We need a small six-axis robot arm for assembly cells, the sort that stands beside a feeder all day, picks a part and seats it. It has to carry 7 kg, hand included, with the centre of the load up to 50 mm ahead of the flange and 50 mm off to one side. Reach is 717 mm to the wrist centre, because the cells are already laid out for that. It must come back to the same spot within 0.03 mm, turn through at least 300° at the base, and have no joint slower than 340°/s and the last one at 900°/s. The first customer also wants the hand and its air equipment on it. He handles mouldings of a few grams, some with nothing to pinch, and has air at 6 bar.

It bolts to our stands by four M10 on a 160 mm square, and the tool face is ISO 9409-1-31.5-4-M5. It runs from our existing cabinet, which holds the amplifiers: 200 V, 1.2 kVA. Arms stand in rows, so keep the links within 260 mm across, hoses and air gear aside, with none of the arm's own wiring hanging out to snag. Cells get washed, so the arm is IP67; the hand and air gear needn't be. Two people lift it on with everything fitted, so stay under 33 kg. People lean on things and tug at hoses: allow 200 N for each.

We plan 4,000 a year and want to build it for about €7,500 without the cabinet. We have machining, sheet metal, welding, plastics and paint in house, with regular suppliers for castings, forgings, extrusions, rubber and catalogue drives.

---

**What 7 kg asks of each joint**

The load weighs 7 × 9.81 = 69 N. I set the links at 50 mm from J1 forward to J2, 330 mm to J3, 35 mm up and 335 mm to the wrist centre: 50 + 330 + √(335² + 35²) = 717 mm. The flange lies 80 mm further on, so the load's centre is 130 mm ahead of J5.

Stretched out, the load is about 0.80 m from J2 and asks 55 N m. With the links' own weight I estimate 109 N m, still to be measured. J3 sees 32 N m from the load and about 44 in all. J4 and J5 see 69 × 0.139 = 9.6 N m plus a little for the wrist, and J6 69 × 0.05 = 3.4 N m. J1 carries no gravity torque, only acceleration.

**Gears without play**

A planetary gear with one arcminute of play would let the load wander 0.23 mm at 0.80 m, against the 0.03 mm allowed. All six joints therefore have strain wave reducers, each with its own crossed roller output bearing.

At J2 a 500 W motor gives 1.59 × 100 × 0.77 = 122 N m, enough to do without a spring or counterweight. The 300 W motor at J3 gives 54 N m through 24:26 pulleys and 80:1. J4 has 17.5 N m, J5 18 and J6 9, the last set by its reducer's mean limit. J1 is rated at 70 N m. Peaks are 127, 204, 96, 44, 29 and 23 N m from J1 to J6.

The J2 and J3 inputs reach 6,333 and 7,020 rpm. In grease these sizes bear only 5,600 and 6,500, so both run in oil. The other four are greased, though J5's input, at about 7,360 rpm, is just over the 7,300 usual for its size. J5 must come down from 545 to 540°/s, which gives 7,290.

**Where the motors go**

The J2 motor is 108 mm long. Hung outside the left cheek, from its seat 80 mm off centre, it would reach 188 mm and make the shoulder about 304 mm wide. It sits on the J2 axis inside the upper arm's barrel instead, and drives its reducer directly.

The 100 W wrist motors are 78 mm long. The fork that holds the wrist is 60 mm wide inside, so none fits across it. Put in line ahead of J5, motor and reducer would take 101.5 mm where the flange stands at 80, and every extra 10 mm adds 0.7 N m to J5. Both motors therefore lie across the forearm, 159 and 91.5 mm behind the wrist centre. J6 is driven through the J5 axis by a belt and a pair of mitre gears. The price is that J5's motion turns J6 slightly, and the controller must correct for it.

J1 and J4 have their motors beside the axis, on belts, which leaves the middle of the joint open for cables.

**Belts that can be fitted**

Each pulley has one rim, and the two of a pair face each other. At J3 to J6 the belt goes on last and must pass over one of them, so the motor plates slide inward from the taut position by 7.5 mm for the 5 mm pitch and 5.5 mm for the 3 mm pitch. J1's belt goes on before its motor, but its plate has the same travel. All slide 1.5 mm outward for take-up. All five belts are stock lengths.

**Links cast round their rooms**

Milling the links from solid would turn most of the metal to chips 4,000 times a year. Pressure die casting can't take the sand cores that their rooms need. The six links are gravity die-cast in A356, tempered to T6, milled and painted. The base opens downward, so a steel core serves there. Walls are generally 5 mm, with about 1.5° of draft. Iron would weigh 2.7 times as much at the same thickness.

J2, J3 and J5 are forks: the reducer is on the left, with a support bearing on a removable trunnion on the right. The inner link slides between the cheeks before the trunnion goes in.

The side and elbow covers are open shells with walls of about 2.5 mm, so they are pressure die-cast in A380. Each side cover is symmetrical and fits left and right, which saves three dies.

**Smaller pieces**

- Input shafts are turned from 42CrMo4 and ground, and hardened where a seal runs on them. Trunnions and tool flange are C45.
- Pulleys and bearing carriers are turned from 6061. The pulleys have milled grooves and broached keyways.
- The J1 and J4 seals run on hardened stainless sleeves, not on the castings.
- Motor plates are laser-cut from 4 mm steel and tapped. The small cable holders, 24,000 a year in three shapes, earn blanking dies.
- Motors, reducers, belts, bearings, mitre gears, valves and connectors are catalogue parts.

**Keeping water out and oil in**

O-rings squeezed by a fifth seal pilots and reducer faces. Lip seals and the reducers' own sealed bearings close the turning gaps. Covers lie on 1 mm nitrile gaskets squeezed to 0.8 mm.

**Wiring through the axes**

A harness outside the links would snag the next arm. It runs inside: through a 24 mm tube in J1, the hollow trunnions of J2 and J3, and a 15 mm tube in J4. It is tied on both sides of each of these joints. Tool signals and valve ports come out on top of the forearm.

**The hand and its air**

A small parallel gripper takes what can be pinched. Two bellows cups, standing 2.6 mm beyond the fingertips, take the rest. The vacuum ejector and its silencer weigh about 0.6 kg. On the hand they would come off the payload, so they stand on the elbow. There they limit J3 to -113°, where the bare arm could go to -205°.

**Building and servicing it**

The shoulder is built with its reducer and set on the base. The upper arm slides into the shoulder, the elbow into the upper arm, the forearm onto J4 and the wrist into its fork. The harness follows, then covers, hand and air gear. The J3 to J6 belts are reached by taking off a cover; J1's lies behind its motor plate. To change a J1 or J4 belt, the harness must first be drawn back through its tube.

**Check against the brief**

- Payload: met at rest on every joint by the estimates above; J2 is closest, at 109 of 122 N m. In motion the controller must scale acceleration with load and reach, to stay within the peaks and the J1 bearing's 258 N m. To be tested.
- Reach: met, 717 mm.
- Repeatability: to be tested.
- Base turn: met, 340° for the 300° asked.
- Speed: met by the gearing, 380°/s at the slowest joint for 340 asked, and 1,000°/s at J6 for 900. Under load it isn't shown: stretched out, J2 needs 109 / 77 = 1.4 N m at 6,333 rpm, but its motor's 1.59 N m is rated at 3,000, so the torque curve must be checked. Full speed with full load is to be tested, and J5 must be held to 540°/s for its grease.
- Stand and tool face: met, with four M10 holes on a 160 mm square, and four M5 on a 31.5 mm circle.
- Supply: 200 V met. The motor ratings add up to 1,520 W, so the cabinet must keep the sum within 1.2 kVA; to be tested.
- Width: met, 232 mm of 260 over the shoulder covers.
- Own wiring inside: met. The hand's hoses and the air gear's hoses and cable run outside.
- IP67: to be tested.
- Mass: met by estimate, 27.7 kg of 33; to be weighed.
- Leaning, 200 N at the ejector's rear end: 200 × 89 mm gives about 100 MPa in the 3 mm stand; to be tested.
- Hose pull, 200 N: about 95 MPa in the side bracket, but its two M3 screws are prised with about 1 kN each. To be tested.
- Hand for light mouldings at 6 bar: to be tested.
- All-day running: not shown. The life of reducers, belts and harness, and the motors' heat, must be worked out from the cell's cycle.
- Cost: not costed; suppliers' prices must be set against the €7,500 before release. Shared covers, plates and motors, stock belts and permanent dies serve it.

Weak spots remain. The harness twists hard in J1 and J4 and is a wearing part. The hand's hoses bend too tightly with the wrist folded right back and J6 far round; they need a new route, or J5 and J6 tighter limits. Some combined poses let links touch, and the cell's program must avoid them. The castings rely on a T6 temper that needs a hardness check.

design.py (build123d, millimetres) builds the pieces and their assembly, and ends with product, the parts list, where each made piece names the folder of its shop programs. Its other words: bodies: what moves as one, the first standing still; joins: how the copies of a body hold; joints: a tree, each at 0 in the pose drawn; stops: copies that meet at the end of a range; couples: gears, screws, belts and cables; order: each copy with the way it comes from, and how far; show: about six seconds of the product at work; stands: false if it is held, hung or bolted down; mounted: what a wall, door or bench holds; yearly: how many are made in a year; spec: the ratings, loads, sizes and flows of such a product; drives: what moves each axis; tools: tool points with their payload; harnesses: wires and cables with their ends, holds and runs, cut to length. Part 1 of 5:

FILE: design.py
"""Six-axis assembly arm of 717 mm reach and 7 kg payload, with the hand and the air equipment of its cell.

Each link is built about its own joint: x forward, y to the robot's left, z up, with the upper arm upright and the forearm level.
"""

import math
from collections import defaultdict, namedtuple
from functools import cache

from build123d import *


# ---- Axes
J2_AHEAD, J2_HEIGHT, UPPER_ARM, ELBOW_OFFSET, FOREARM, WRIST_LENGTH = 50, 330, 330, 35, 335, 80
POSE = {"J1": 0, "J2": -8, "J3": 23, "J4": 0, "J5": 75, "J6": 0}
# J3 is counted between the castings. The bare arm runs from -205 to 70; the cell's deck plate and ejector meet the upper arm at -116, so this cell's controller stops short of that.
TRAVEL = {"J1": (-170, 170), "J2": (-100, 145), "J3": (-113, 70), "J4": (-190, 190), "J5": (-125, 125), "J6": (-360, 360)}

# ---- Castings, fits and threads
WALL, COVER_WALL, DRAFT, STOCK = 5, 2.5, 1.5, 1.5
GASKET, GASKET_SET, RIM_STOCK = 1, 0.8, 0.5  # nitrile of 40 Shore A, free and squeezed; what is faced off the rim of a cover
LEAD_IN, SLIP, TIGHT, SNUG = 0.5, 0.04, 0.02, 0.01  # chamfer of a seat; play of a pilot; interference of a pressed seat, and of an inner or a small outer bearing ring
SHRINK_FIT = 0.0006  # interference of a steel ring in a casting, in diameters: it grips up to 80 C
PITCH = {2: 0.4, 2.5: 0.45, 3: 0.5, 4: 0.7, 5: 0.8, 6: 1, 8: 1.25, 10: 1}  # M10 is the fine thread of the air fittings
TAP_DRILL = {2.5: 2.05, 3: 2.5, 4: 3.3, 5: 4.2, 6: 5, 8: 6.8, 10: 9}
CLEARANCE = {2.5: 2.9, 3: 3.4, 4: 4.5, 5: 5.5, 10: 11}
DRILL_POINT = 0.3  # length of a drill's cone, in diameters
KEYS = {6: (2, 6, 1.2), 8: (3, 8, 1.8), 12: (4, 10, 2.5), 14: (5, 10, 3), 24: (2, 6, 1.2), 34: (2, 10, 1.2)}  # DIN 6885 A, by shaft: width and height, length, depth of the seat; the 8 mm shafts take the key of their motors, the hollow ones the smallest
MARK = 2  # width of the zero notches: a blade lies in both of a pair when their joint is at 0
STOP_HEAD, STOP_THREAD = (14, 10), (6, 7)  # a stop bolt, with its head jacketed in urethane

# ---- Drives
# A strain wave unit is measured from the face of its outer ring: ring and circular spline (diameter, height, screw circle), screw size, pilot bore, cup, wave generator.
Reducer = namedtuple("Reducer", "size ratio ring ring_height ring_circle ring_screws spline length spline_circle screw pilot cup wave_from wave_to bore grams")
REDUCERS = {
    "J1": Reducer("25 hollow", 50, 110, 22, 102, 12, 85, 34, 77, 4, 66, 61, 23, 33, 36, 1250),
    "J2": Reducer("25", 100, 110, 22, 102, 12, 85, 34, 77, 4, 66, 61, 23, 33, 14, 1310),
    "J3": Reducer("20", 80, 90, 20, 83, 12, 70, 29, 62, 3, 54, 49, 20, 28, 9, 810),
    "J4": Reducer("17 hollow", 50, 80, 18, 72, 8, 60, 27, 52, 4, 46, 41, 19, 26, 26, 550),
    "J5": Reducer("17 flat", 80, 80, 12, 72, 8, 60, 18, 53, 3, 46, 41, 11, 17, 6, 420),
    "J6": Reducer("14", 50, 70, 20, 63, 8, 54, 23.5, 47, 3, 38, 36, 11, 17, 6, 410),
}
OIL_BATH = ("J2", "J3")  # their inputs reach 6333 and 7020 rpm: these sizes bear 7500 and 10000 in oil, but only 5600 and 6500 in grease
Motor = namedtuple("Motor", "watts torque frame stator brake brake_d encoder encoder_d pilot circle screws shaft_d shaft key_at grams")
LONG = Motor(500, 1.59, 60, 64, 24, 44, 20, 38, 50, 70, 4, 14, 25, None, 1500)
LARGE = Motor(400, 1.27, 60, 54, 24, 50, 20, 38, 50, 70, 4, 14, 25, 18.5, 1300)
MEDIUM = Motor(300, 0.95, 60, 44, 24, 50, 20, 38, 50, 70, 4, 14, 25, 18.5, 1100)
SLIM = Motor(120, 0.38, 40, 49, 20, 38, 12, 34, 30, 46, 2, 8, 18, 11, 520)
SMALL = Motor(100, 0.32, 40, 44, 20, 38, 14, 34, 30, 46, 2, 8, 18, 12.5, 480)
MOTORS = {"J1": LARGE, "J2": LONG, "J3": MEDIUM, "J4": SLIM, "J5": SMALL, "J6": SMALL}
WITH_LEADS = (LONG, SLIM)  # no finger reaches the J2 and J4 motors once they are in, so they come with leads in place of sockets
TERMINAL = 2  # how far a motor's terminal block stands beyond its frame
Belt = namedtuple("Belt", "pitch width length motor_teeth input_teeth input_bore")
BELTS = {"J1": Belt(5, 9, 260, 20, 34, 34), "J3": Belt(5, 9, 475, 26, 24, 12), "J4": Belt(3, 6, 225, 29, 42, 24), "J5": Belt(3, 6, 381, 22, 20, 8), "J6": Belt(3, 6, 252, 26, 20, 8)}
Groove = namedtuple("Groove", "cord root depth flare tip")  # cord above the tooth tips, radius of the floor, depth, slant of a flank, radius of the tips
HTD = {5: Groove(0.57, 1.6, 2.2, 6, 0.48), 3: Groove(0.38, 1, 1.28, 12, 0.28)}  # for ISO 13050 H5M and H3M belts
PULLEY_BOSS, PULLEY_RIM, PULLEY_SPARE, FLAT = 1, 1, 1.5, 0.5
MOTOR_PLATE, TAKE_UP = 4, 1.5  # the second: how far a motor slides outward from where its belt is taut
SLACK = {joint: {5: 7.5, 3: 5.5}[belt.pitch] for joint, belt in BELTS.items()}  # how far it slides inward, so that the belt's teeth pass over a pulley's rim
MOTOR_TRAVEL = {joint: slack + TAKE_UP for joint, slack in SLACK.items()}
MITRE_TEETH, MITRE_MODULE, MITRE_BACK, MITRE_FACE, MITRE_BORE, MITRE_SCREW, MITRE_SPIRAL = 20, 1, 20, 4, 6, 15, 35
SHIM, J1_SHIM, CIRCLIP = (6, 10, 0.5), (42, 46.8, 1.45), (32.3, 39.5, 1.5)  # bore, diameter, thickness; DIN 471 for a 34 mm shaft
BEARINGS = {"688": (8, 16, 5), "6901": (12, 24, 6), "6803": (17, 26, 5), "6805": (25, 37, 7), "6806": (30, 42, 7), "6807": (35, 47, 7), "6812": (60, 78, 10), "6816": (80, 100, 10)}
SEALS = {"J1 seal": (120, 140, 7), "J1 shaft seal": (35, 42, 4), "J2 seal": (80, 100, 5), "J3 seal": (60, 78, 5), "J3 shaft seal": (15, 24, 5), "J4 seal": (70, 85, 6), "J4 shaft seal": (25, 32, 4), "J5 seal": (30, 42, 4)}
WEAR_SLEEVES, SLEEVE_TIGHT = {"J1": (116, 8), "J4": (66, 7)}, 0.06  # bore and length of the hard tracks under the J1 and J4 seals
SPLINE_HOLES = {"J1": 16, "J2": 16, "J3": 16, "J4": 8, "J5": 8, "J6": 8}
# Bores of the O-rings in a reducer's outer ring and, with the thin cord, in its circular spline. Every groove squeezes its cord by a fifth.
# The reducers that slide sideways into a fork have none in their face: they are sealed on the pilot that goes in after them.
O_RINGS, SPLINE_RINGS = {"J1": 86, "J4": 62, "J6": 50}, {"J1": 66, "J2": 83, "J3": 53, "J4": 44, "J5": 44, "J6": 40}
CORD, THIN_CORD, SQUEEZED, GROOVE = 1.5, 1, 0.8, 1.4  # the last two in cords
SCREW_RING = 5  # bore of the thin O-rings round the screws of the J2 circular spline, which stand on the oil's side of the ring in its pilot
RING_LEAD_IN = (1.2, 15)  # ISO 3601-2: length and slant of the cone by which a thin O-ring enters its bore


def pitch_radius(belt, teeth):
    return belt.pitch * teeth / (2 * math.pi)


def centres(joint):
    """The distance at which a stock belt lies taut on its two pulleys."""
    belt = BELTS[joint]
    a, b = pitch_radius(belt, belt.motor_teeth), pitch_radius(belt, belt.input_teeth)
    free = belt.length - math.pi * (a + b)
    return round((free + math.sqrt(free**2 - 8 * (a - b) ** 2)) / 4, 1)


def polar(radius, angle, centre=(0, 0)):
    return centre[0] + radius * math.cos(math.radians(angle)), centre[1] + radius * math.sin(math.radians(angle))


def ring_of(circle, count, first=None):
    """Even places on a circle; unless told, they straddle the x axis."""
    return [polar(circle / 2, (180 / count if first is None else first) + 360 * k / count) for k in range(count)]


def corners(x, y, centre=(0, 0)):
    return [(centre[0] + i * x, centre[1] + j * y) for i, j in ((1, 1), (-1, 1), (-1, -1), (1, -1))]


# ---- Base
FOOT, FOOT_HEIGHT, FOOT_HOLES, FOOT_SPOT = 190, 14, 160, (18, 2)  # four M10, on spot faces of this diameter and depth
BASE_TOP, COLUMN_TOP_R, COLUMN_FOOT_R, DECK_UNDERSIDE, DECK_BOSS, SPIGOT_TOP = 164, 80, 86, 157, 150, 172
BOX_REAR, BOX_HALF, BOX_TOP, BOX_WALL, BOX_WINDOW, BOX_WINDOW_Z = -135, 64, 152, 13, (92, 92), 80  # the rear wall is thick, for blind threads
BATTERY_FACE, BATTERY_HALF, BATTERY_TOP, BATTERY_WINDOW, BATTERY_Z = 87, 47, 132, (60, 66), 86
BOTTOM_RECESS, BOTTOM_R, BOTTOM_TAIL, BOTTOM_THICK = 6, 90, (132, 136), 3  # the recess keeps the plate's screw heads off the stand
J1_FACE_Z, J1_PLATE_Z, J1_PLATE, J1_SLOTS, BASE_TIE_Z = 200, 122, (68, 94), corners(20, 40), 96
J1_LOWER_BEARING = 35  # below the face of the reducer
J1_END_PLAY = 0.05  # of the hollow shaft
J1_SEAT_FLOOR = J1_LOWER_BEARING + BEARINGS["6807"][2] + J1_END_PLAY + J1_SHIM[2]
BOTTOM_SCREWS = [*(polar(84.5, a) for a in range(-120, 121, 40)), *((x, side * y) for x, y in ((-80, 63), (-118, 63), (-127, 22)) for side in (1, -1))]
CONNECTOR_PLATE, CONNECTOR_SCREWS = (114, 114, 4), [*corners(51, 51), (51, 0), (-51, 0), (9, 51), (9, -51)]
SOCKET_AT, SOCKET_FLANGE, SOCKET_WINDOW, SOCKET_HOLES = (-18, 0), (43, 113, 3.5), (35, 86), corners(16, 51.5)  # Han 16B bulkhead housing
SOCKET_INSERT, CONTACT_ROWS, CONTACT_PITCH = (34, 84), (6, 12), (4.6, 5.2)  # Han 72 DD
AIR_INLETS, VENT_AT, EARTH_STUDS = [(28, -28), (28, -4)], (31, 19), [(36, 38), (15, 34)]
BATTERY_LID, BATTERY_SCREWS, HOLDER_SCREWS = (72, 88, 4), corners(28, 38.5), [(0, 15), (0, -15)]
J1_STOP_Y, J1_STOP_Z, J1_STOP_SCREWS, J1_BOLT_Z = 82, 150, [(-11, 0), (11, 0)], 176.5
J1_STOP, J1_TONGUE = (36, 18, 6), (10, 29.5)  # the stop plate; the width of its tongue, and how far that rises from the screws: the shoulder's transport lugs pass over it

# ---- Shoulder and upper arm. A cheek is two round lobes: head radius, foot radius, their distance, the radius of its waist.
Lobes = namedtuple("Lobes", "head foot span waist")
SHOULDER_LOBES, SHOULDER_LEAN = Lobes(60, 52, 96, 110), 22
SHOULDER_GAP, SHOULDER_FLOOR, SHOULDER_SEAT, SHOULDER_FACE = 71, 76, 80, 90
SHOULDER_COVER = [(0, 0, 0, 0), (6, 0.7, 1.5, 1), (12, 2.5, 4.5, 5), (18, 7, 10, 14), (22, 13, 16, 26), (25, 23, 26, 44)]  # height, inset of head and of foot, shortening
SKIRT_Z = BASE_TOP + 1
BOWL = [(SKIRT_Z - STOCK, 80, 80, 2), (176, 80, 80, 2), (191, 80, 81, 2.1), (207, 81, 84, 2.7), (224, 82, 87, 3.4), (242, 82, 88, 3.7), (266, 82, 87, 3.7)]  # z, front, side, fullness of the front
# The shoulder's floor: x, height, half width of the flat, slope of the banks that rise to the cheeks.
SADDLE = [(-90, 202, 60, 0), (-70, 216, 60, 0), (-50, 230, 60, 0), (-30, 242, 60, 0), (-10, 251, 60, 0), (10, 254, 66, 0), (30, 243, 66, 0.4), (50, 219, 52, 0.75), (70, 193, 28, 0.75), (90, 167, 10, 0.75)]
BOWL_EDGE = 4
CHAMBER_FOOT, CHAMBER_TOP, REAR_FLARE, REAR_WEB = (71, 198), 260, (76, 222), 7  # behind J1 the room flares with the bowl, from one radius and z to the other, and leaves this web at each cheek
DENT, DENT_AT, DENT_TILT = (18, 36, 1), (231.4, 40), 51  # the shallow seat of the J2 buffer in the front slope: its size, z and x
BUFFER_PLATE, BUFFER_PAD, BUFFER_SCREWS = (17, 35, 3), (16, 17, 17.2), [(0, 13), (0, -13)]
J2_REAR_STOP, J1_GREASE, J1_GREASE_X, REAR_TILT = (226.5, -58), (237, -35), -29.5, 17  # z and x of stop bolt and plug, which lean back so that the arm meets the bolt squarely
LUGS, LUG_D = [(53, 192), (-22, 192)], 17  # for the transport brackets
SCREW_INSET, RIM = 5.5, 5
SHOULDER_SCREWS = [*(polar(SHOULDER_LOBES.head - SCREW_INSET, a) for a in (75, 135, -135, -75)), *(polar(SHOULDER_LOBES.foot - SCREW_INSET, a, (SHOULDER_LOBES.span, 0)) for a in (-105, 0, 105))]
ARM_LOBES, ARM_LEAN = Lobes(50, 57, centres("J3"), 0), 6
BARREL_R, BARREL_HALF, J2_WALL, BARREL_BLEND, CHEEK_BLEND = 59, 70, 7, 20, 8
ARM_GAP, ARM_SEAT, J3_PLATE_Y, ARM_FACE, ARM_COVER, ARM_CROWN, ARM_EDGE = 54, 63, 68, 82, 22, 19, 11
# The arm's trunk: z, front, rear, half width, depth of the trough in its front.
TRUNK = [(8, 53, -53, 60, 0), (35, 52, -58, 64, 0), (62, 49, -63, 65, 1), (89, 46, -67, 67, 4), (116, 42, -70, 72, 7), (143, 37, -71, 76, 9), (168, 32, -68, 75, 9), (188, 28, -60, 73, 8), (203, 24, -40, 72, 6), (213, 20, -4, 71, 4)]
ARM_SCREWS = [*(polar(ARM_LOBES.head - SCREW_INSET, a) for a in (90, 180, -90)), *(polar(ARM_LOBES.foot - SCREW_INSET, a, (ARM_LOBES.span, 0)) for a in (-100, 0, 100))]
J3_PLATE, J3_SLOTS = 91, corners(10, 36)  # two on each side of the motor's way
TRUNK_TIE, CHEEK_TIE, ARM_EARTH_ASIDE = (-30, 131, 28), (108, 68), 26  # screws of the cable bars: x, z, y; along the cheek, y; the earth screw beside the second

# ---- Elbow
ELBOW_HALF, ELBOW_BOSS, ELBOW_TOP, ELBOW_BOTTOM, ELBOW_FRONT, ELBOW_EDGE = 52, 53, 83, -55, 87, 10
ELBOW_CHIN, ELBOW_REAR, ELBOW_SLANT = [(42, -55), (62, -14)], -55, 15
INNER_CHIN = [(11, 0), (4, 6), (0, 14)]  # the room follows the chin: behind its front wall, above its floor
ELBOW_COVER, ELBOW_COVER_BACK, ELBOW_COVER_SCREWS = (140, 103), -90, corners(62, 44)
J3_WALL, J4_FACE_X, BULKHEAD_X, BULKHEAD, J4_MOTOR_Y, J4_TIE = 7, 58, -38, 10, -5.5, (-29, 56)
ELBOW_MOUNTS, J4_GREASE_X = corners(48, 40, (26, 0)), 52
J4_GREASE_R, ELBOW_EARTH_AT = 21, (-41, 42)
J3_STOPS = [(70, 32.5), (-4.5, 70)]  # x and z of the stop bolts: the arm's own on the left, and on the right the one that guards the cell's equipment
SMALL_PLATE, SMALL_SLOTS = (44, 66, 20), [(0, 27.5), (0, -27.5)]  # its round corners slide past the J3 support bearing

# ---- Forearm
FOREARM_REAR, FOREARM_TOP, FOREARM_TAPER, NOSE_R, FOREARM_FACE, FORK_GAP = 88, 48, 215, 42, 43, 30
FOREARM_HUB_X, FOREARM_WALL_X, FORK_SEAT, WRIST_PLATE_Y = 81, 96, 36, 35
SCOOP = [(238, 50), (281, 15)]
FOREARM_COVER = [(0.4, 0), (0.6, 2.5), (8, 8.5)]  # inset and height of its bevelled rim
FOREARM_PANEL, FOREARM_SCREW_INSET = (11, 13.2), 5
PANEL_FALL = (168, 3.5)  # from this x the panel falls to the rear by this angle, and so passes between the cheeks of the upper arm
SOCKET_PLATE, SOCKET_PLATE_X, SOCKET_PLATE_SCREWS = (54, 54, 3), 196, corners(22, 22)
AIR_PORTS, VALVE_BOSS, VALVE_SCREWS = [(114, 7), (122, -7), (130, 7), (138, -7), (150, 7)], 9, [(110, -7), (158, -7)]  # the first port is the through line
EXHAUST_PORT, FOREARM_EARTH_AT, DECK_WALL = (162, 7), (150, -36, 28), 4
VALVE_PORTS = [*AIR_PORTS, EXHAUST_PORT]
FOREARM_TIE, FOREARM_PAD = (120, -36, 11), 138  # the screw of the cable bar; the length of the stock on the deck

# ---- Wrist and flange
WRIST_R, WRIST_SIDE_R, WRIST_NOSE, WRIST_NOSE_R, WRIST_BORE = 40, 38.5, 50, 35, 36
GREASE_PLUGS = [(-2, 4, 39), (38, 0, 34)]
TOOL_SPIGOT, TOOL_RECESS, TOOL_CIRCLE, TOOL_PIN, FLANGE_D = (40, 3), (20, 6), 31.5, 5, 56  # ISO 9409-1-31.5-4-M5
FLANGE_BACK, FLANGE_PILOT, FLANGE_GRIP = WRIST_NOSE + REDUCERS["J6"].length - WRIST_LENGTH, -12, 1.8

# ---- Carriers and trunnions: flange diameter, thickness, screw circle, screw size, count
Flange = namedtuple("Flange", "d thick circle screw count")
J2_CAP, J2_TRUNNION = Flange(84, 4, 75, 4, 4), Flange(98, 4, 89, 4, 6)
J3_CARRIER, J3_TRUNNION, J5_CARRIER = Flange(70, 4, 62, 3, 4), Flange(76, 4, 68, 3, 6), Flange(61, 3, 54, 3, 4)
Tube = namedtuple("Tube", "d bore seat seat_length length")
J1_TUBE, J4_TUBE, TUBE_TIGHT = Tube(28, 24, 27, 10, 94), Tube(18, 15, 17, 7, 152), 0.05  # cable guides, which line their holes right through; the far end of the long one runs in a bearing in the J4 pulley
BAR_WIDTH, BAR_THICK, BAR_REACH, BRACKET_REACH, SHORT_REACH, BRACKET_LEG = 12, 1.5, 36, 44, 26, 22  # cable bars and brackets
TIE_NOTCH, TIE_FROM_END, SLEEVE_LENGTH, SLEEVE_WALL = 5, 6, 11, 0.4

# ---- Hand
ADAPTER_LENGTH, ADAPTER_HEAD, ADAPTER_NECK, ADAPTER_DISC = 54, (42, 8), 34, (50, 7)
GRIPPER_D, GRIPPER_HEIGHT, GRIPPER_CIRCLE, JAW_STROKE = 48, 19, 40, 3
JAW, FINGER = (10, 10, 7), (10, 14, 12)
TIE_MOUNT, TIE_MOUNT_Z, TIE_SLANT = (8, 12, 8), 24, 20
CUP_CIRCLE, CUP_HEIGHT = 24, 15  # the lips of the cups stand 2.6 beyond the fingertips, and their bellows give 4

# ---- The cell's equipment
DECK_PLATE, DECK_FRONT = (116, 146, 3), 82
STAND_WIDTH, STAND_HEIGHT, STAND_FRONT, STAND_LENGTH, STAND_FOOT, BRACKET = 140, 46, 65, 160, 24, 3
STAND_POSTS = [(-26, -58), (-26, 58)]
EJECTOR_LENGTH, EJECTOR_FRONT, EJECTOR_LAYERS = 170, 55, [(70, 30), (64, 15), (58, 3)]  # width and height of its three plates
SILENCER, SILENCER_AT = (54, 108), (12, -3)
PILOT_VALVE, PILOT_VALVE_AT = (26, 14, 12), (-28, 21)
EJECTOR_SCREWS, DRIVER_HOLE = corners(18, 14, (-68, 0)), 9
RELIEF_VALVE_AT, DECK_TIE = (74, 66), (15, -64)
SIDE_LENGTH, SIDE_DROP, SIDE_FROM, SIDE_Y, SIDE_X = 76, 86, 30, 59, 200  # the bracket on the forearm's left
SIDE_SCREWS = [(SIDE_X - 28, 35), (SIDE_X + 28, 35)]
MANIFOLD, MANIFOLD_SCREWS = (64, 40, 22), [(-26, 0), (26, 0)]
MANIFOLD_PORTS, GALLERY_Y, GALLERY_D = (-14, 0, 16), 11, 5  # two vacuum ports and the air port


# ---- Planes: z points out of the face
def top(z, x=0, y=0):
    return Plane((x, y, z), (1, 0, 0), (0, 0, 1))


def under(z, x=0, y=0):
    return Plane((x, y, z), (1, 0, 0), (0, 0, -1))


def front(x, y=0, z=0):
    return Plane((x, y, z), (0, 0, 1), (1, 0, 0))


def back(x, y=0, z=0):
    return Plane((x, y, z), (0, 0, 1), (-1, 0, 0))


LEFT, RIGHT = 1, -1


def flank(side, y, x=0, z=0, along=(1, 0, 0)):
    return Plane((x, side * y, z), along, (0, side, 0))


def shoulder_cheek(side, y):
    """On the J2 axis, with x down the cheek."""
    return flank(side, y, J2_AHEAD, J2_HEIGHT, Vector(0, 0, -1).rotate(Axis.Y, SHOULDER_LEAN))


def arm_cheek(side, y):
    """On the J3 axis, with x down the cheek."""
    return flank(side, y, 0, UPPER_ARM, Vector(0, 0, -1).rotate(Axis.Y, ARM_LEAN))


def fork_cheek(side, y):
    """On the J5 axis, with x back along the forearm."""
    return flank(side, y, FOREARM, 0, (-1, 0, 0))


def flipped(plane):
    return Plane(plane.origin, plane.x_dir, -plane.z_dir)


def shifted(plane, x, y=0):
    return Plane(plane.from_local_coords((x, y, 0)), plane.x_dir, plane.z_dir)


def mid_travel(joint, motor, inward):
    """The middle of a motor's travel; inward is the sign of x toward the input pulley."""
    return shifted(motor, inward * (SLACK[joint] - TAKE_UP) / 2)


# ---- Plain bodies
ON_FLOOR = (Align.CENTER, Align.CENTER, Align.MIN)


def turned(profile, plane=Plane.XY):
    """A body of revolution about the plane's z, from (radius, z) corners."""
    with BuildPart() as body:
        with BuildSketch(Plane(plane.origin, plane.x_dir, -plane.y_dir)):
            with BuildLine():
                Polyline(*profile, close=True)
            make_face()
        revolve(axis=Axis(plane.origin, plane.z_dir))
    return body.part


def prism(sketch, plane, height):
    with BuildPart() as body:
        extrude(plane * sketch, height, dir=plane.z_dir)
    return body.part


def drafted(sketch, plane, height, edge=0, angle=DRAFT):
    """A pad that narrows as it rises from the plane, with its top edge rounded."""
    with BuildPart() as body:
        extrude(plane * sketch, height, dir=plane.z_dir)
        if angle:
            draft([f for f in body.faces() if abs(f.normal_at().dot(plane.z_dir)) < 0.01], plane, angle)
        if edge:
            fillet(body.faces().sort_by(Axis(plane.origin, plane.z_dir))[-1].edges(), edge)
    return body.part


def inside_corners(part):
    normals = defaultdict(list)
    for side in part.faces():
        for edge in side.edges():
            normals[edge].append(side.normal_at(edge @ 0.5))
    return [edge for edge, ways in normals.items() if ways[0].dot(ways[-1]) < 0.95 and part.is_inside(edge @ 0.5 + 0.1 * (ways[0] - ways[-1]))]


def disc(d, at=(0, 0)):
    with BuildSketch() as sketch:
        with Locations(at):
            Circle(d / 2)
    return sketch.sketch


def oblong(length, width, radius=0, at=(0, 0)):
    with BuildSketch() as sketch:
        with Locations(at):
            RectangleRounded(length, width, radius) if radius else Rectangle(length, width)
    return sketch.sketch


def round_ended(length, width):
    with BuildSketch() as sketch:
        SlotOverall(length, width)
    return sketch.sketch


def outline(points, radius=0):
    with BuildSketch() as sketch:
        with BuildLine():
            Polyline(*points, close=True)
        make_face()
        if radius:
            fillet(sketch.vertices(), radius)
    return sketch.sketch


def lobed(lobes, inset=0):
    """A cheek's outline: the head at the origin, the foot along x."""
    head, foot, far = lobes.head - inset, lobes.foot - inset, Vector(lobes.span, 0)
    with BuildSketch() as sketch:
        with BuildLine():
            if lobes.waist:
                waist = lobes.waist + inset
                x = (lobes.span**2 + (head + waist) ** 2 - (foot + waist) ** 2) / (2 * lobes.span)
                centre = Vector(x, math.sqrt((head + waist) ** 2 - x**2))
                a, b = centre.normalized() * head, far + (centre - far).normalized() * foot
                RadiusArc(a, b, -waist)
            else:
                out = Vector(polar(1, math.degrees(math.acos((head - foot) / lobes.span))))
                a, b = out * head, far + out * foot
                Line(a, b)
            mirror(about=Plane.XZ)
            ThreePointArc(a, (-head, 0), (a.X, -a.Y))
            ThreePointArc(b, (lobes.span + foot, 0), (b.X, -b.Y))
        make_face()
    return sketch.sketch


def opening(inner, screws, boss):
    """The way into a casting: its rim runs round a boss at each cover screw."""
    with BuildSketch() as sketch:
        add(inner)
        with Locations(*screws):
            Circle(boss, mode=Mode.SUBTRACT)
    return sketch.sketch


# ---- Machined features. Each starts in its plane and goes down by its depth; the programs are written from the same lists.
Cut = namedtuple("Cut", "kind note plane size depth points cored", defaults=(0, 0, ((0, 0),), 0))


def face(note, plane):
    """All that stands above the plane is milled off."""
    return Cut("face", note, plane)


def seat(note, plane, d, depth, cored=0):
    """An H7 bore with a lead-in; cored is the hole that is there before."""
    return Cut("seat", note, plane, d, depth, cored=cored)


def bearing_seat(note, plane, size, cored=0, sunk=0):
    """A bore that is warmed to take an outer ring which turns against its load."""
    _, d, width = BEARINGS[size]
    return seat(note, plane, round(d * (1 - SHRINK_FIT), 2), width + sunk, cored)


def sliding_seat(note, plane, size, cored=0, sunk=0):
    """For a bearing that comes pressed on its shaft."""
    _, d, width = BEARINGS[size]
    return seat(note, plane, d + SLIP / 2, width + sunk, cored)


def recess(note, plane, d, depth, cored=0):
    return Cut("recess", note, plane, d, depth, cored=cored)


def window(note, plane, length, width, radius, depth):
    return Cut("window", note, plane, (length, width, radius), depth)


def spigot(note, plane, d, depth, clear):
    """With a lead-in, and cleared all round out to the diameter clear."""
    return Cut("spigot", note, plane, (d, clear), depth)


def slot(note, plane, length, width, depth):
    """Round-ended, along the plane's x."""
    return Cut("slot", note, plane, (length, width), depth)


def zero_mark(joint, plane, length, depth):
    return slot(f"zero notch of {joint}", plane, length, MARK, depth)


def keyseat(d, z):
    """Toward -x of a shaft, opposite its flat."""
    width, length, depth = KEYS[d]
    return slot("keyseat", back(-d / 2, 0, z), length, width, depth)


def back_face(note, plane, d, bore):
    """A seat on the far side of a wall, cut through its bore."""
    return Cut("back face", note, plane, d, 2 * STOCK, cored=bore)


def back_lead_ins(note, plane, points, d, wall):
    """For O-rings that enter their holes from the far side of a wall."""
    return Cut("back lead-in", note, plane, d, wall, points)


def holes(note, plane, points, d, depth):
    return Cut("hole", note, plane, d, depth, points)


def sinks(note, plane, points, d, depth):
    """Counterbores and spot faces."""
    return Cut("sink", note, plane, d, depth, points)


def taps(note, plane, points, d, depth):
    return Cut("tap", note, plane, d, depth, points)


def stop_thread(plane):
    d, length = STOP_THREAD
    return taps("stop bolt", plane, [(0, 0)], d, length + 1.5 * PITCH[d])


def dowel_hole(note, plane, point, d, depth):
    return Cut("ream", note, plane, d, depth, [point])


def pilot_drill(cut):
    """Diameter and depth of the drill that goes before a tap or reamer."""
    return (TAP_DRILL[cut.size], cut.depth + 2 * PITCH[cut.size]) if cut.kind == "tap" else (cut.size - 0.2, cut.depth + 1)


def swept(cut):
    """What one feature takes away, about the origin."""
    if cut.kind == "face":
        return prism(oblong(1200, 1200), Plane.XY, 30)
    if cut.kind == "window":
        return prism(oblong(*cut.size), top(-cut.depth), cut.depth)
    if cut.kind == "slot":
        return prism(round_ended(*cut.size), top(-cut.depth), cut.depth)
    if cut.kind == "flat":
        return prism(oblong(*cut.size), Plane.XY, 2 * cut.depth)
    if cut.kind == "spigot":
        r, clear = (d / 2 for d in cut.size)
        return turned([(r - LEAD_IN, 0), (r, -LEAD_IN), (r, -cut.depth), (clear, -cut.depth), (clear, 0)])
    r = cut.size / 2
    if cut.kind == "back lead-in":
        length, slant = RING_LEAD_IN
        start, end = length - cut.depth, -cut.depth - LEAD_IN
        return turned([(0, start), (r, start), (r + (start - end) * math.tan(math.radians(slant)), end), (0, end)])
    mouth = [(r + LEAD_IN, 0), (r, -LEAD_IN)] if cut.kind == "seat" else [(r, 0)]
    floor = [(0, -cut.depth - DRILL_POINT * cut.size * (cut.kind == "hole"))]
    if cut.kind in ("tap", "ream"):
        d, depth = pilot_drill(cut)
        floor = [(d / 2, -cut.depth), (d / 2, -depth), (0, -depth - DRILL_POINT * d)]
    return turned([(0, 0), *mouth, (r, -cut.depth), *floor])


def machined(blank, cuts, core=None):
    features = [shifted(cut.plane, *point).location * tool for cut, tool in zip(cuts, map(swept, cuts)) for point in cut.points]
    with BuildPart() as piece:
        add(blank)
        if core:
            add(core, mode=Mode.SUBTRACT)
        add(features, mode=Mode.SUBTRACT)
    return piece.part


def ring_screws(joint):
    return ring_of(REDUCERS[joint].ring_circle, REDUCERS[joint].ring_screws, 0 if joint == "J2" else None)


def spline_holes(joint):
    return ring_of(REDUCERS[joint].spline_circle, SPLINE_HOLES[joint], 0 if joint == "J2" else None)


def spline_screws(joint):
    """Those under the corners of the J2 motor, and the two next to the J6 shaft, are left out."""
    left_out = {"J2": (2, 6, 10, 14), "J5": (0, 7)}.get(joint, ())
    return [point for k, point in enumerate(spline_holes(joint)) if k not in left_out]


def flange_screws(flange):
    return ring_of(flange.circle, flange.count)


# ---- Base
J1_MOTOR = Plane((-centres("J1"), 0, J1_PLATE_Z - MOTOR_PLATE), (-1, 0, 0), (0, 0, 1))
BASE_POSTS = [(x - centres("J1"), y) for x, y in J1_SLOTS]
BASE_TIE, BASE_EARTH, FOOT_BOLTS = (BRACKET_REACH + 7, 0), (36, -36), corners(FOOT_HOLES / 2, FOOT_HOLES / 2)
REAR_SEAT, BATTERY_SEAT = back(BOX_REAR, 0, BOX_WINDOW_Z), flank(LEFT, BATTERY_FACE, 0, BATTERY_Z, (0, 0, 1))
J1_STOP_SEAT = flank(LEFT, J1_STOP_Y, 0, J1_STOP_Z, (-1, 0, 0))


@cache
def base_skin():
    floor, tail = top(-STOCK), 5.5 - BOX_REAR
    with BuildPart() as base:
        add(turned([(0, -STOCK), (COLUMN_FOOT_R, -STOCK), (COLUMN_TOP_R, BASE_TOP + STOCK), (63, BASE_TOP + STOCK), (62, SPIGOT_TOP + STOCK), (0, SPIGOT_TOP + STOCK)]))
        add(drafted(oblong(tail, 2 * BOX_HALF, 8, (-tail / 2, 0)), floor, BOX_TOP + STOCK, 3))
        add(drafted(oblong(2 * BATTERY_HALF + 4, 60, 7, (0, BATTERY_FACE - 25)), floor, BATTERY_TOP + STOCK, 3))
        add(drafted(oblong(FOOT, FOOT, 14), floor, FOOT_HEIGHT + STOCK, 2))
        add(drafted(oblong(60, 2 * BOX_HALF + 14, 8, (29.7 - tail, 0)), floor, FOOT_HEIGHT + 4, 2))
        fillet([edge for edge in inside_corners(base.part) if edge.center().Z < BASE_TOP], 3)
        add(drafted(oblong(J1_STOP[0] + 6, 16, 3, (0, J1_STOP_Y - 5.8)), top(BATTERY_TOP - 2), BASE_TOP - BATTERY_TOP, 2))
    return base.part


@cache
def base_core():
    floor = top(-STOCK)
    with BuildPart() as room:
        add(turned([(0, -STOCK), (COLUMN_FOOT_R - WALL, -STOCK), (COLUMN_TOP_R - 4, DECK_UNDERSIDE), (30, DECK_UNDERSIDE), (28, DECK_BOSS), (0, DECK_BOSS)]))
        fillet(room.edges().filter_by(GeomType.CIRCLE).group_by(Axis.Z)[-1].sort_by(SortBy.RADIUS)[-1], 5)
        add(drafted(oblong(-BOX_REAR - BOX_WALL - 35, 2 * (BOX_HALF - WALL), 8, ((BOX_REAR + BOX_WALL - 35) / 2, 0)), floor, BOX_TOP - 3, 3))
        add(drafted(oblong(J1_STOP[0], 16, 4, (0, 7.5 - J1_STOP_Y)), under(BASE_TOP), BASE_TOP - J1_STOP_Z + 7, angle=2), mode=Mode.SUBTRACT)
        for post in BASE_POSTS:
            add(drafted(disc(16, (post[0], -post[1])), under(BASE_TOP), BASE_TOP - J1_PLATE_Z + STOCK, angle=3), mode=Mode.SUBTRACT)
        for post in (BASE_TIE, BASE_EARTH):
            add(drafted(disc(17), under(BASE_TOP, *post), BASE_TOP - BASE_TIE_Z + STOCK, angle=2.5), mode=Mode.SUBTRACT)
    return room.part


def base_cuts():
    gear, deck = REDUCERS["J1"], J1_FACE_Z - REDUCERS["J1"].length
    floor = J1_FACE_Z - J1_SEAT_FLOOR
    return [
        face("foot", under(0)),
        face("top", top(SPIGOT_TOP)),
        face("connector face", REAR_SEAT),
        recess("bottom plate", under(0), 2 * BOTTOM_R + 1, BOTTOM_RECESS, 150),
        window("tail of the bottom plate", under(0, 50 - BOTTOM_TAIL[0]), 101, BOTTOM_TAIL[1] + 1, 10, BOTTOM_RECESS),
        taps("bottom plate", under(BOTTOM_RECESS), BOTTOM_SCREWS, 3, 6.8),
        holes("foot bolts", under(0), FOOT_BOLTS, CLEARANCE[10], FOOT_HEIGHT + 1),
        sinks("motor posts", under(J1_PLATE_Z - 2), BASE_POSTS, 14, 2),
        taps("motor plate", under(J1_PLATE_Z), BASE_POSTS, 4, 9),
        *tie_cuts(under(BASE_TIE_Z, *BASE_TIE)),
        *tie_cuts(under(BASE_TIE_Z, *BASE_EARTH), "earth screw"),
        *(sinks("foot bolts", top(FOOT_HEIGHT + 1), FOOT_BOLTS[k::2], FOOT_SPOT[0], FOOT_SPOT[1] + 1) for k in (0, 1)),
        spigot("J1 wear sleeve", top(SPIGOT_TOP), WEAR_SLEEVES["J1"][0] + SLEEVE_TIGHT, SPIGOT_TOP - BASE_TOP, 2 * COLUMN_TOP_R + 4),
        zero_mark("J1", top(BASE_TOP, -COLUMN_TOP_R - 1), 5, 4),
        seat("J1 circular spline", top(SPIGOT_TOP), gear.spline, SPIGOT_TOP - deck),
        sliding_seat("lower input bearing", top(deck), "6807", sunk=deck - floor - BEARINGS["6807"][2]),
        seat("shaft seal", top(floor), SEALS["J1 shaft seal"][1], 4.5),
        recess("hollow shaft", top(floor - 4.5), 38, 3),
        holes("J1 circular spline", top(deck), spline_screws("J1"), CLEARANCE[gear.screw], 10),
        window("connector window", REAR_SEAT, *BOX_WINDOW, 10, 18),
        taps("connector plate", REAR_SEAT, CONNECTOR_SCREWS, 4, 8.7),
        window("battery face", BATTERY_SEAT.offset(5), 96, 116, 10, 5),
        window("battery window", BATTERY_SEAT, *BATTERY_WINDOW, 5.5, 19),
        taps("battery lid", BATTERY_SEAT, BATTERY_SCREWS, 3, 8),
        window("seat of the stop plate", shifted(J1_STOP_SEAT, 0, 4).offset(3), J1_STOP[0] + 16, J1_STOP[1] + 10, 5.5, 3),
        taps("stop plate", J1_STOP_SEAT, J1_STOP_SCREWS, 5, 9.2),
    ]


def make_base():
    return machined(base_skin(), base_cuts(), base_core())


# ---- Shoulder
def full(angle, power):
    """A point of the unit superellipse: power 2 is a circle, more is squarer."""
    x, y = polar(1, angle)
    reach = (abs(x) ** power + abs(y) ** power) ** (-1 / power)
    return x * reach, y * reach


def roof(drop):
    """All that lies above the shoulder's floor, which falls away to the front and rear to let the arm swing."""
    return [*((x, z - drop) for x, z, _, _ in SADDLE), (SADDLE[-1][0], 300), (SADDLE[0][0], 300)]


@cache
def shoulder_skin():
    with BuildPart() as saddle:
        for x, floor, flat, bank in SADDLE:
            with BuildSketch(Plane.YZ.offset(x)):
                with BuildLine():
                    floor_line = Spline(*((y, floor + bank * 4 * math.log1p(math.exp((abs(y) - flat) / 4))) for y in range(-100, 101, 10)))
                    Polyline(floor_line @ 1, (100, 330), (-100, 330), floor_line @ 0)
                make_face()
        loft()
    with BuildPart() as shoulder:
        for z, ahead, side, power in BOWL:
            with BuildSketch(top(z)):
                with BuildLine():
                    rim = [full(a, power if abs(a) < 90 else 2) for a in range(-180, 180, 15)]
                    Spline(*((x * (ahead if x > 0 else COLUMN_TOP_R), y * side) for x, y in rim), periodic=True)
                make_face()
        loft()
        add(saddle.part, mode=Mode.SUBTRACT)
        fillet([e for e in shoulder.edges() if min((e @ t).Z for t in (0, 1)) > SKIRT_Z], BOWL_EDGE)
        add(drafted(disc(STOP_HEAD[0] + 1), J2_BOLT.offset(-10), 10 + STOCK, angle=3))
        for side in (LEFT, RIGHT):
            add(drafted(lobed(SHOULDER_LOBES, -0.5), shoulder_cheek(side, SHOULDER_GAP + 0.5), SHOULDER_FACE + STOCK - SHOULDER_GAP - 0.5))
            for x, z in LUGS:
                add(drafted(disc(LUG_D + 7), flank(side, 48, x, z), SHOULDER_FACE + 1 - 48, angle=5))
        add(prism(disc(REDUCERS["J2"].ring + 2), shoulder_cheek(LEFT, SHOULDER_GAP - STOCK), 3))
    return shoulder.part


@cache
def shoulder_core():
    with BuildPart() as chamber:
        add(turned([CHAMBER_FOOT, REAR_FLARE, (REAR_FLARE[0], CHAMBER_TOP), (CHAMBER_FOOT[0], CHAMBER_TOP)]))
        Box(COLUMN_TOP_R, 2 * (SHOULDER_FLOOR - REAR_WEB), CHAMBER_TOP, align=(Align.MAX, Align.CENTER, Align.MIN), mode=Mode.INTERSECT)
        add(turned([(0, 217), (26, 217), (29, 206), (42, 206), (45, 216), (57, 216), (61, 198), CHAMBER_FOOT, (72, CHAMBER_TOP), (0, CHAMBER_TOP)]))
        add(prism(outline(roof(8)), Plane.XZ.offset(-110), 220), mode=Mode.SUBTRACT)
    with BuildPart() as room:
        add(turned([(0, SKIRT_Z - 10), (68, SKIRT_Z - 10), (68, 178), (63, 188), (53, 190), (53, J1_FACE_Z - 2), (10, J1_FACE_Z - 2), (10, 220), (0, 220)]))
        add(chamber.part)
        add(prism(outline([(-24, 218), (36, 218), (16, 246), (-11, 246)], 7), Plane.XZ.offset(-SHOULDER_SEAT), 2 * SHOULDER_SEAT))
        for side in (LEFT, RIGHT):
            with BuildPart(mode=Mode.ADD):
                add(prism(opening(lobed(SHOULDER_LOBES, RIM), SHOULDER_SCREWS, SCREW_INSET), shoulder_cheek(side, SHOULDER_FLOOR), 25))
                add(prism(disc(2 * SHOULDER_LOBES.head - 4), shoulder_cheek(side, SHOULDER_GAP), SHOULDER_SEAT + STOCK - SHOULDER_GAP), mode=Mode.SUBTRACT)
                add(prism(disc(REDUCERS["J2"].pilot - 4), shoulder_cheek(side, SHOULDER_GAP - 6), 25))
        add([prism(disc(12), boss.offset(STOCK), -14) for boss in (SHOULDER_TIE, SHOULDER_EARTH)], mode=Mode.SUBTRACT)
        add([prism(disc(12), J2_BOLT, -22), prism(round_ended(16, 10), top(J1_GREASE[0], J1_GREASE_X - 3), -34), *(prism(disc(9, screw), BUFFER_SEAT, -12) for screw in BUFFER_SCREWS)], mode=Mode.SUBTRACT)
    return room.part


SHOULDER_TIE = flank(RIGHT, SHOULDER_FLOOR + 8, SHORT_REACH + 7, 238, (-1, 0, 0))
SHOULDER_EARTH = flank(RIGHT, SHOULDER_FLOOR + 8, 38, 221, (-1, 0, 0))
BUFFER_SEAT = top(*DENT_AT).rotated((0, DENT_TILT, 0)).offset(-DENT[2])
J2_BOLT, J1_PLUG = (top(*at).rotated((0, -REAR_TILT, 0)) for at in (J2_REAR_STOP, J1_GREASE))
J1_BOLT = flank(RIGHT, COLUMN_TOP_R - 0.5, 0, J1_BOLT_Z)


def cheek_cuts(joint, cheek, gap, level, rim, carrier, trunnion, bore):
    """A fork: the left cheek takes the reducer's outer ring and the carrier that centres it, the right one a trunnion."""
    gear, left, right = REDUCERS[joint], cheek(LEFT, level), cheek(RIGHT, level)
    return [
        recess("carrier flange", cheek(LEFT, rim), carrier.d + 1, rim - level, gear.pilot - 6),
        seat("carrier pilot", left, gear.pilot, level - gap + 2, gear.pilot - 6),
        back_face(f"{joint} outer ring", cheek(LEFT, gap), gear.ring + (3 if joint == "J2" else 0.5 if joint == "J3" else -1.5), gear.pilot),
        sinks(f"{joint} outer ring", cheek(LEFT, rim), ring_screws(joint), 2 * gear.screw, rim - level),
        holes(f"{joint} outer ring", left, ring_screws(joint), CLEARANCE[gear.screw], level - gap + 2),
        taps("carrier", left, flange_screws(carrier), carrier.screw, level - gap + 2),
        recess("trunnion flange", cheek(RIGHT, rim), trunnion.d + 1, rim - level, gear.pilot - 6),
        seat("trunnion pilot", right, bore, level - gap + 1, gear.pilot - 6),
        taps("trunnion", right, flange_screws(trunnion), trunnion.screw, level - gap + 2),
    ]

def shoulder_cuts():
    gear = REDUCERS["J1"]
    cuts = [face("skirt", under(SKIRT_Z))]
    for side in (LEFT, RIGHT):
        cuts += [
            face("cover face", shoulder_cheek(side, SHOULDER_FACE)),
            taps("cover", shoulder_cheek(side, SHOULDER_FACE), SHOULDER_SCREWS, 4, 9),
            taps("transport lugs", flank(side, SHOULDER_FACE), [(x, -side * z) for x, z in LUGS], 6, 10),
        ]
    return cuts + [
        seat("J1 seal", under(SKIRT_Z), *SEALS["J1 seal"][1:], 130),
        recess("mouth of the J1 pilot", under(J1_FACE_Z - 12), gear.ring + 4, 3, 100),
        seat("J1 outer ring", under(J1_FACE_Z - 9), gear.ring, 9),
        sliding_seat("upper input bearing", under(J1_FACE_Z), "6807"),
        recess("inner ring relief", under(J1_FACE_Z + 7), 42, 1),
        seat("guide tube", under(J1_FACE_Z + 8), J1_TUBE.seat, J1_TUBE.seat_length),
        taps("J1 outer ring", under(J1_FACE_Z), ring_screws("J1"), gear.screw, 9.5),
        *cheek_cuts("J2", shoulder_cheek, SHOULDER_GAP, SHOULDER_SEAT, SHOULDER_FACE, J2_CAP, J2_TRUNNION, BEARINGS["6816"][0]),
        *tie_cuts(SHOULDER_TIE),
        *tie_cuts(SHOULDER_EARTH, "earth screw"),
        sinks("J1 stop bolt", J1_BOLT.offset(2), [(0, 0)], STOP_HEAD[0] + 1, 2),
        stop_thread(J1_BOLT),
        sinks("J2 stop bolt", J2_BOLT.offset(6), [(0, 0)], STOP_HEAD[0] + 2, 6),
        stop_thread(J2_BOLT),
        window("seat of the J2 buffer", BUFFER_SEAT.offset(3), *DENT[:2], 3.5, 3),
        taps("J2 buffer", BUFFER_SEAT, BUFFER_SCREWS, 4, 8.1),
        sinks("grease plug", J1_PLUG.offset(7), [(0, 0)], 10.5, 7),
        *plug_cuts(J1_PLUG, 21),
        holes("grease way", under(J1_FACE_Z, J1_GREASE_X), [(0, 0)], TAP_DRILL[4], 19),
        zero_mark("J1", under(SKIRT_Z, -COLUMN_TOP_R - 1), 5, 4),
        zero_mark("J2", front(J2_AHEAD + SHOULDER_LOBES.head + 1, SHOULDER_GAP + 3, J2_HEIGHT).rotated((90, 0, 0)), 8, 3),
    ]


def tie_cuts(plane, note="cable bracket"):
    return [sinks(note, plane.offset(2), [(0, 0)], 14, 2), taps(note, plane, [(0, 0)], 4, 8)]


def plug_cuts(plane, depth):
    return [taps("grease plug", plane, [(0, 0)], 5, 7), holes("grease way", plane, [(0, 0)], TAP_DRILL[5], depth)]


def make_shoulder():
    return machined(shoulder_skin(), shoulder_cuts(), shoulder_core())


# ---- Upper arm
J2_SPLINE_Y = SHOULDER_GAP - REDUCERS["J2"].length
J2_MOTOR = flank(LEFT, J2_SPLINE_Y - J2_WALL, along=(-1, 0, 0))
J3_MOTOR = shifted(arm_cheek(LEFT, J3_PLATE_Y), ARM_LOBES.span)
J3_SEAT = mid_travel("J3", J3_MOTOR, -1)
J3_PLATE_SCREWS = [(x + J3_MOTOR.to_local_coords(J3_SEAT.origin).X, y) for x, y in J3_SLOTS]
TRUNK_BAR = flank(RIGHT, TRUNK_TIE[2], *TRUNK_TIE[:2], Vector(0, 0, -1).rotate(Axis.Y, -25))
CHEEK_BAR = shifted(arm_cheek(RIGHT, CHEEK_TIE[1]), CHEEK_TIE[0]).rotated((0, 180, 0))
ARM_EARTH = shifted(CHEEK_BAR, 0, -ARM_EARTH_ASIDE)


def trunk(wall):
    """The waisted body between barrel and cheeks, or with a wall the room in it."""
    with BuildPart() as body:
        for z, ahead, behind, half, trough in TRUNK[:-1] if wall else TRUNK:
            middle, depth = (ahead + behind) / 2, (ahead - behind) / 2 - wall
            with BuildSketch(top(z - wall * (z / TRUNK[-1][0]) ** 6)):
                with BuildLine():
                    rim = [full(a, 3.4) for a in range(-180, 180, 15)]
                    Spline(*((middle + depth * x - trough * (x > 0) * math.cos(min(abs(y) / 0.75, 1) * math.pi / 2) ** 2, (half - wall) * y) for x, y in rim), periodic=True)
                make_face()
        loft()
    return body.part


def seams(part):
    """The edges at which a lofted face meets a plain one."""
    lofted = part.faces().filter_by(GeomType.BSPLINE)
    plain = [e for f in part.faces() if f not in lofted for e in f.edges()]
    return [e for f in lofted for e in f.edges() if e in plain]


@cache
def upper_arm_skin():
    with BuildPart() as cheek:
        add(drafted(lobed(ARM_LOBES), flipped(arm_cheek(LEFT, ARM_FACE + STOCK)), ARM_FACE + STOCK - ARM_GAP - 0.5, ARM_EDGE, 0))
        add(prism(disc(2 * ARM_LOBES.head - 1), arm_cheek(LEFT, ARM_GAP + 0.5), ARM_EDGE + 2))
    with BuildPart() as arm:
        add(prism(disc(2 * BARREL_R), flank(LEFT, -BARREL_HALF - STOCK, along=(0, 0, -1)), 2 * (BARREL_HALF + STOCK)))
        add(trunk(0))
        add(cheek.part)
        mirror(cheek.part, Plane.XZ)
        fillet([e for e in seams(arm.part) if e.center().Z > BARREL_R + 25 and abs(e.center().Y) > ARM_GAP], CHEEK_BLEND)
        fillet([e for e in seams(arm.part) if e.center().Z < BARREL_R + 10], BARREL_BLEND)
        add(prism(disc(REDUCERS["J3"].ring), arm_cheek(LEFT, ARM_GAP - STOCK), 3))
    return arm.part


@cache
def upper_arm_core():
    bore, ring, across = BARREL_R - WALL, REDUCERS["J2"].ring / 2 - 1, 2 * ARM_LOBES.foot - 8
    with BuildPart() as room:
        add(trunk(WALL))
        for side in (LEFT, RIGHT):
            add(prism(lobed(ARM_LOBES, -1), arm_cheek(side, ARM_GAP + side), 30), mode=Mode.SUBTRACT)
        add(prism(disc(2 * BARREL_R + 4), J2_MOTOR.offset(-3), 50), mode=Mode.SUBTRACT)
        add(prism(disc(2 * BARREL_R - 2), flank(RIGHT, 47), 30), mode=Mode.SUBTRACT)
        add(prism(oblong(50, 14, 5, (-18, 0)), flank(RIGHT, TRUNK_TIE[2] - 1, *TRUNK_TIE[:2]), -11), mode=Mode.SUBTRACT)
        add(prism(disc(11), TRUNK_BAR.offset(STOCK), -6), mode=Mode.SUBTRACT)
        add(turned([(0, -80), (46, -80), (46, -52), (bore, -49), (bore, 28), (23, 28), (23, 39), (41, 39), (41, 50), (ring, 50), (ring, 80), (0, 80)], flank(LEFT, 0, along=(0, 0, -1))))
        for side in (LEFT, RIGHT):
            with BuildPart(mode=Mode.ADD):
                add(drafted(lobed(ARM_LOBES, RIM), flipped(arm_cheek(side, ARM_FACE + 10)), ARM_FACE + 10 - ARM_GAP - WALL, ARM_EDGE - WALL, 0))
                for screw in ARM_SCREWS:
                    add(prism(disc(2 * SCREW_INSET - 1, screw), arm_cheek(side, ARM_GAP), 45), mode=Mode.SUBTRACT)
                add(prism(disc(2 * ARM_LOBES.head - 4), arm_cheek(side, ARM_GAP), ARM_SEAT + STOCK - ARM_GAP), mode=Mode.SUBTRACT)
                add(prism(disc(REDUCERS["J3"].pilot - 4), arm_cheek(side, ARM_GAP - 6), 25))
                if side == LEFT:  # the wall that carries the J3 motor
                    add(prism(round_ended(across + SLACK["J3"] - TAKE_UP, across), J3_SEAT.offset(STOCK), -14), mode=Mode.SUBTRACT)
        add(prism(oblong(MEDIUM.frame + 2 + MOTOR_TRAVEL["J3"], MEDIUM.frame + 2, 7), J3_SEAT.offset(5), -25))
        add(prism(disc(72, (ARM_LOBES.span + 2, 0)), arm_cheek(RIGHT, ARM_GAP - 5), 15))
        add([prism(disc(12), boss.offset(STOCK), -14) for boss in (CHEEK_BAR, ARM_EARTH)], mode=Mode.SUBTRACT)
    return room.part


def motor_screws(motor):
    return ring_of(motor.circle, motor.screws, 45)


def upper_arm_cuts():
    gear, cuts = REDUCERS["J2"], []
    for side in (LEFT, RIGHT):
        cuts += [
            face("cover face", arm_cheek(side, ARM_FACE)),
            recess("end of the barrel", flank(side, BARREL_HALF + 2), 2 * BARREL_R + 2, 2, 88),
            taps("cover", arm_cheek(side, ARM_FACE), ARM_SCREWS, 4, 9),
        ]
    return cuts + [
        recess("room for the J2 outer ring", flank(LEFT, BARREL_HALF), gear.ring + 1.5, gear.ring_height, 78),
        seat("J2 circular spline", flank(LEFT, BARREL_HALF - gear.ring_height), gear.spline, BARREL_HALF - gear.ring_height - J2_SPLINE_Y, 44),
        seat("J2 motor pilot", flank(LEFT, J2_SPLINE_Y), LONG.pilot, J2_WALL + 3, 44),
        sinks("O-rings of the J2 screws", flank(LEFT, J2_SPLINE_Y), spline_screws("J2"), SCREW_RING + 2 * THIN_CORD, SQUEEZED * THIN_CORD),
        holes("J2 circular spline", flank(LEFT, J2_SPLINE_Y), spline_screws("J2"), CLEARANCE[gear.screw], J2_WALL + 3),
        taps("J2 motor", flank(LEFT, J2_SPLINE_Y), motor_screws(LONG), 4, J2_WALL + 4),
        bearing_seat("J2 support bearing and seal", flank(RIGHT, BARREL_HALF), "6816", 88, SEALS["J2 seal"][2]),
        back_face("J2 motor face", J2_MOTOR, 86, LONG.pilot),
        *cheek_cuts("J3", arm_cheek, ARM_GAP, ARM_SEAT, ARM_FACE, J3_CARRIER, J3_TRUNNION, BEARINGS["6812"][0]),
        window("J3 motor plate", J3_SEAT.offset(ARM_FACE - J3_PLATE_Y), J3_PLATE + 2 + MOTOR_TRAVEL["J3"], J3_PLATE + 2, J3_PLATE / 2, ARM_FACE - J3_PLATE_Y),
        taps("J3 motor plate", J3_MOTOR, J3_PLATE_SCREWS, 4, 8.5),
        *tie_cuts(TRUNK_BAR),
        *tie_cuts(CHEEK_BAR),
        *tie_cuts(ARM_EARTH, "earth screw"),
        zero_mark("J2", flank(LEFT, BARREL_HALF, BARREL_R + 1.3), 5, 4),
        zero_mark("J3", front(ARM_LOBES.head + 0.5, -ARM_GAP - 3, UPPER_ARM).rotated((90, 0, 0)), 8, 2),
    ]


def make_upper_arm():
    return machined(upper_arm_skin(), upper_arm_cuts(), upper_arm_core())


# ---- Elbow
J3_SPLINE_Y = ARM_GAP - REDUCERS["J3"].length
J4_DROP = Vector(0, J4_MOTOR_Y, -math.sqrt(centres("J4") ** 2 - J4_MOTOR_Y**2))
J4_MOTOR = Plane(Vector(BULKHEAD_X, 0, ELBOW_OFFSET) + J4_DROP, (0, 0, 1), (-1, 0, 0))
J4_SEAT = mid_travel("J4", J4_MOTOR, 1)
ELBOW_BRACKET = Plane((BULKHEAD_X, *J4_TIE), (0, 0, -1), (-1, 0, 0))
ELBOW_BACK = shifted(back(ELBOW_REAR).rotated((0, ELBOW_SLANT, 0)), (ELBOW_TOP + ELBOW_BOTTOM) / 2 + 1)
ELBOW_EARTH = back(BULKHEAD_X - 3, *ELBOW_EARTH_AT)
J3_BOLTS = [flank(side, ELBOW_BOSS, *at) for side, at in zip((LEFT, RIGHT), J3_STOPS)]


@cache
def elbow_skin():
    crown, ahead = ELBOW_TOP + 2, ELBOW_FRONT + 40
    profile = outline([(-110, crown), (-110, ELBOW_BOTTOM), *ELBOW_CHIN, (ahead, ELBOW_CHIN[1][1]), (ahead, crown)], 14)
    with BuildPart() as elbow:
        add(drafted(profile, Plane.XZ, ELBOW_HALF, ELBOW_EDGE))
        add(drafted(disc(2 * ARM_LOBES.head), flank(RIGHT, 30), ELBOW_BOSS + STOCK - 30))
        mirror(about=Plane.XZ)
        add([drafted(disc(STOP_HEAD[0] + 3), bolt.offset(-5), 5 + STOCK, angle=5) for bolt in J3_BOLTS])
        split(bisect_by=front(ELBOW_FRONT + STOCK), keep=Keep.BOTTOM)
        split(bisect_by=ELBOW_BACK.offset(STOCK), keep=Keep.BOTTOM)
    return elbow.part


def elbow_outline(inset=0):
    return oblong(ELBOW_COVER[0] - 2 * inset, ELBOW_COVER[1] - 2 * inset, ELBOW_EDGE + 2 - inset)


@cache
def elbow_core():
    half, ceiling, floor, ahead = ELBOW_HALF - WALL, ELBOW_TOP - WALL, ELBOW_BOTTOM + WALL, J4_FACE_X - 12
    with BuildPart() as room:
        add(prism(outline([(-90, ceiling), (-90, floor), *((ahead - x, floor + z) for x, z in INNER_CHIN), (ahead, ceiling)]), Plane.XZ.offset(-half), 2 * half))
        fillet(room.edges().filter_by(Axis.Y, reverse=True).filter_by(Axis.Z, reverse=True), 7)
        for screw in ELBOW_COVER_SCREWS:
            add(prism(oblong(20, 20, 6, tuple(v + math.copysign(5.5, v) for v in screw)), ELBOW_BACK.offset(-15), 80), mode=Mode.SUBTRACT)
        for x, y in ELBOW_MOUNTS[1:3]:
            add(prism(disc(16), top(ELBOW_TOP - 13, x, y), 12), mode=Mode.SUBTRACT)
        add(turned([(0, J3_SPLINE_Y - J3_WALL - STOCK), (39, J3_SPLINE_Y - J3_WALL - STOCK), (40, 28), (50, 29), (50, 60), (0, 60)], flank(LEFT, 0)), mode=Mode.SUBTRACT)
        add([prism(disc(88), flank(RIGHT, 35), 20), prism(oblong(12, 18, 5, (0, 3)), J3_BOLTS[1], -14)], mode=Mode.SUBTRACT)
        with BuildPart(mode=Mode.SUBTRACT):  # the bulkhead, with its windows for motor and harness
            add([prism(oblong(170, 110), back(BULKHEAD_X + BULKHEAD), BULKHEAD + STOCK), prism(oblong(9, 14, 4, (0, -3)), ELBOW_EARTH.offset(1), -4)])
            add(prism(oblong(SLIM.frame + 2 + TERMINAL + MOTOR_TRAVEL["J4"], SLIM.frame + 2, 3, (TERMINAL / 2, 0)), J4_SEAT.offset(5), -20), mode=Mode.SUBTRACT)
            add(prism(oblong(34, 34, 6), back(BULKHEAD_X - 5, -31, 2), -20), mode=Mode.SUBTRACT)
        add(turned([(0, 27), (33, 27), (33, 35), (44, 35), (44, 62), (0, 62)], flank(LEFT, 0)))
        add(prism(disc(73), flank(RIGHT, 30), 32))
        for screw in spline_screws("J3")[6:10]:  # ways for the driver
            add(prism(disc(9, screw), flank(LEFT, J3_SPLINE_Y - J3_WALL - STOCK), -50))
        add(turned([(0, ahead - 2), (14, ahead - 2), (14, J4_FACE_X + 2), (38, J4_FACE_X + 2), (38, ELBOW_FRONT + 10), (0, ELBOW_FRONT + 10)], front(0, 0, ELBOW_OFFSET)))
    return room.part
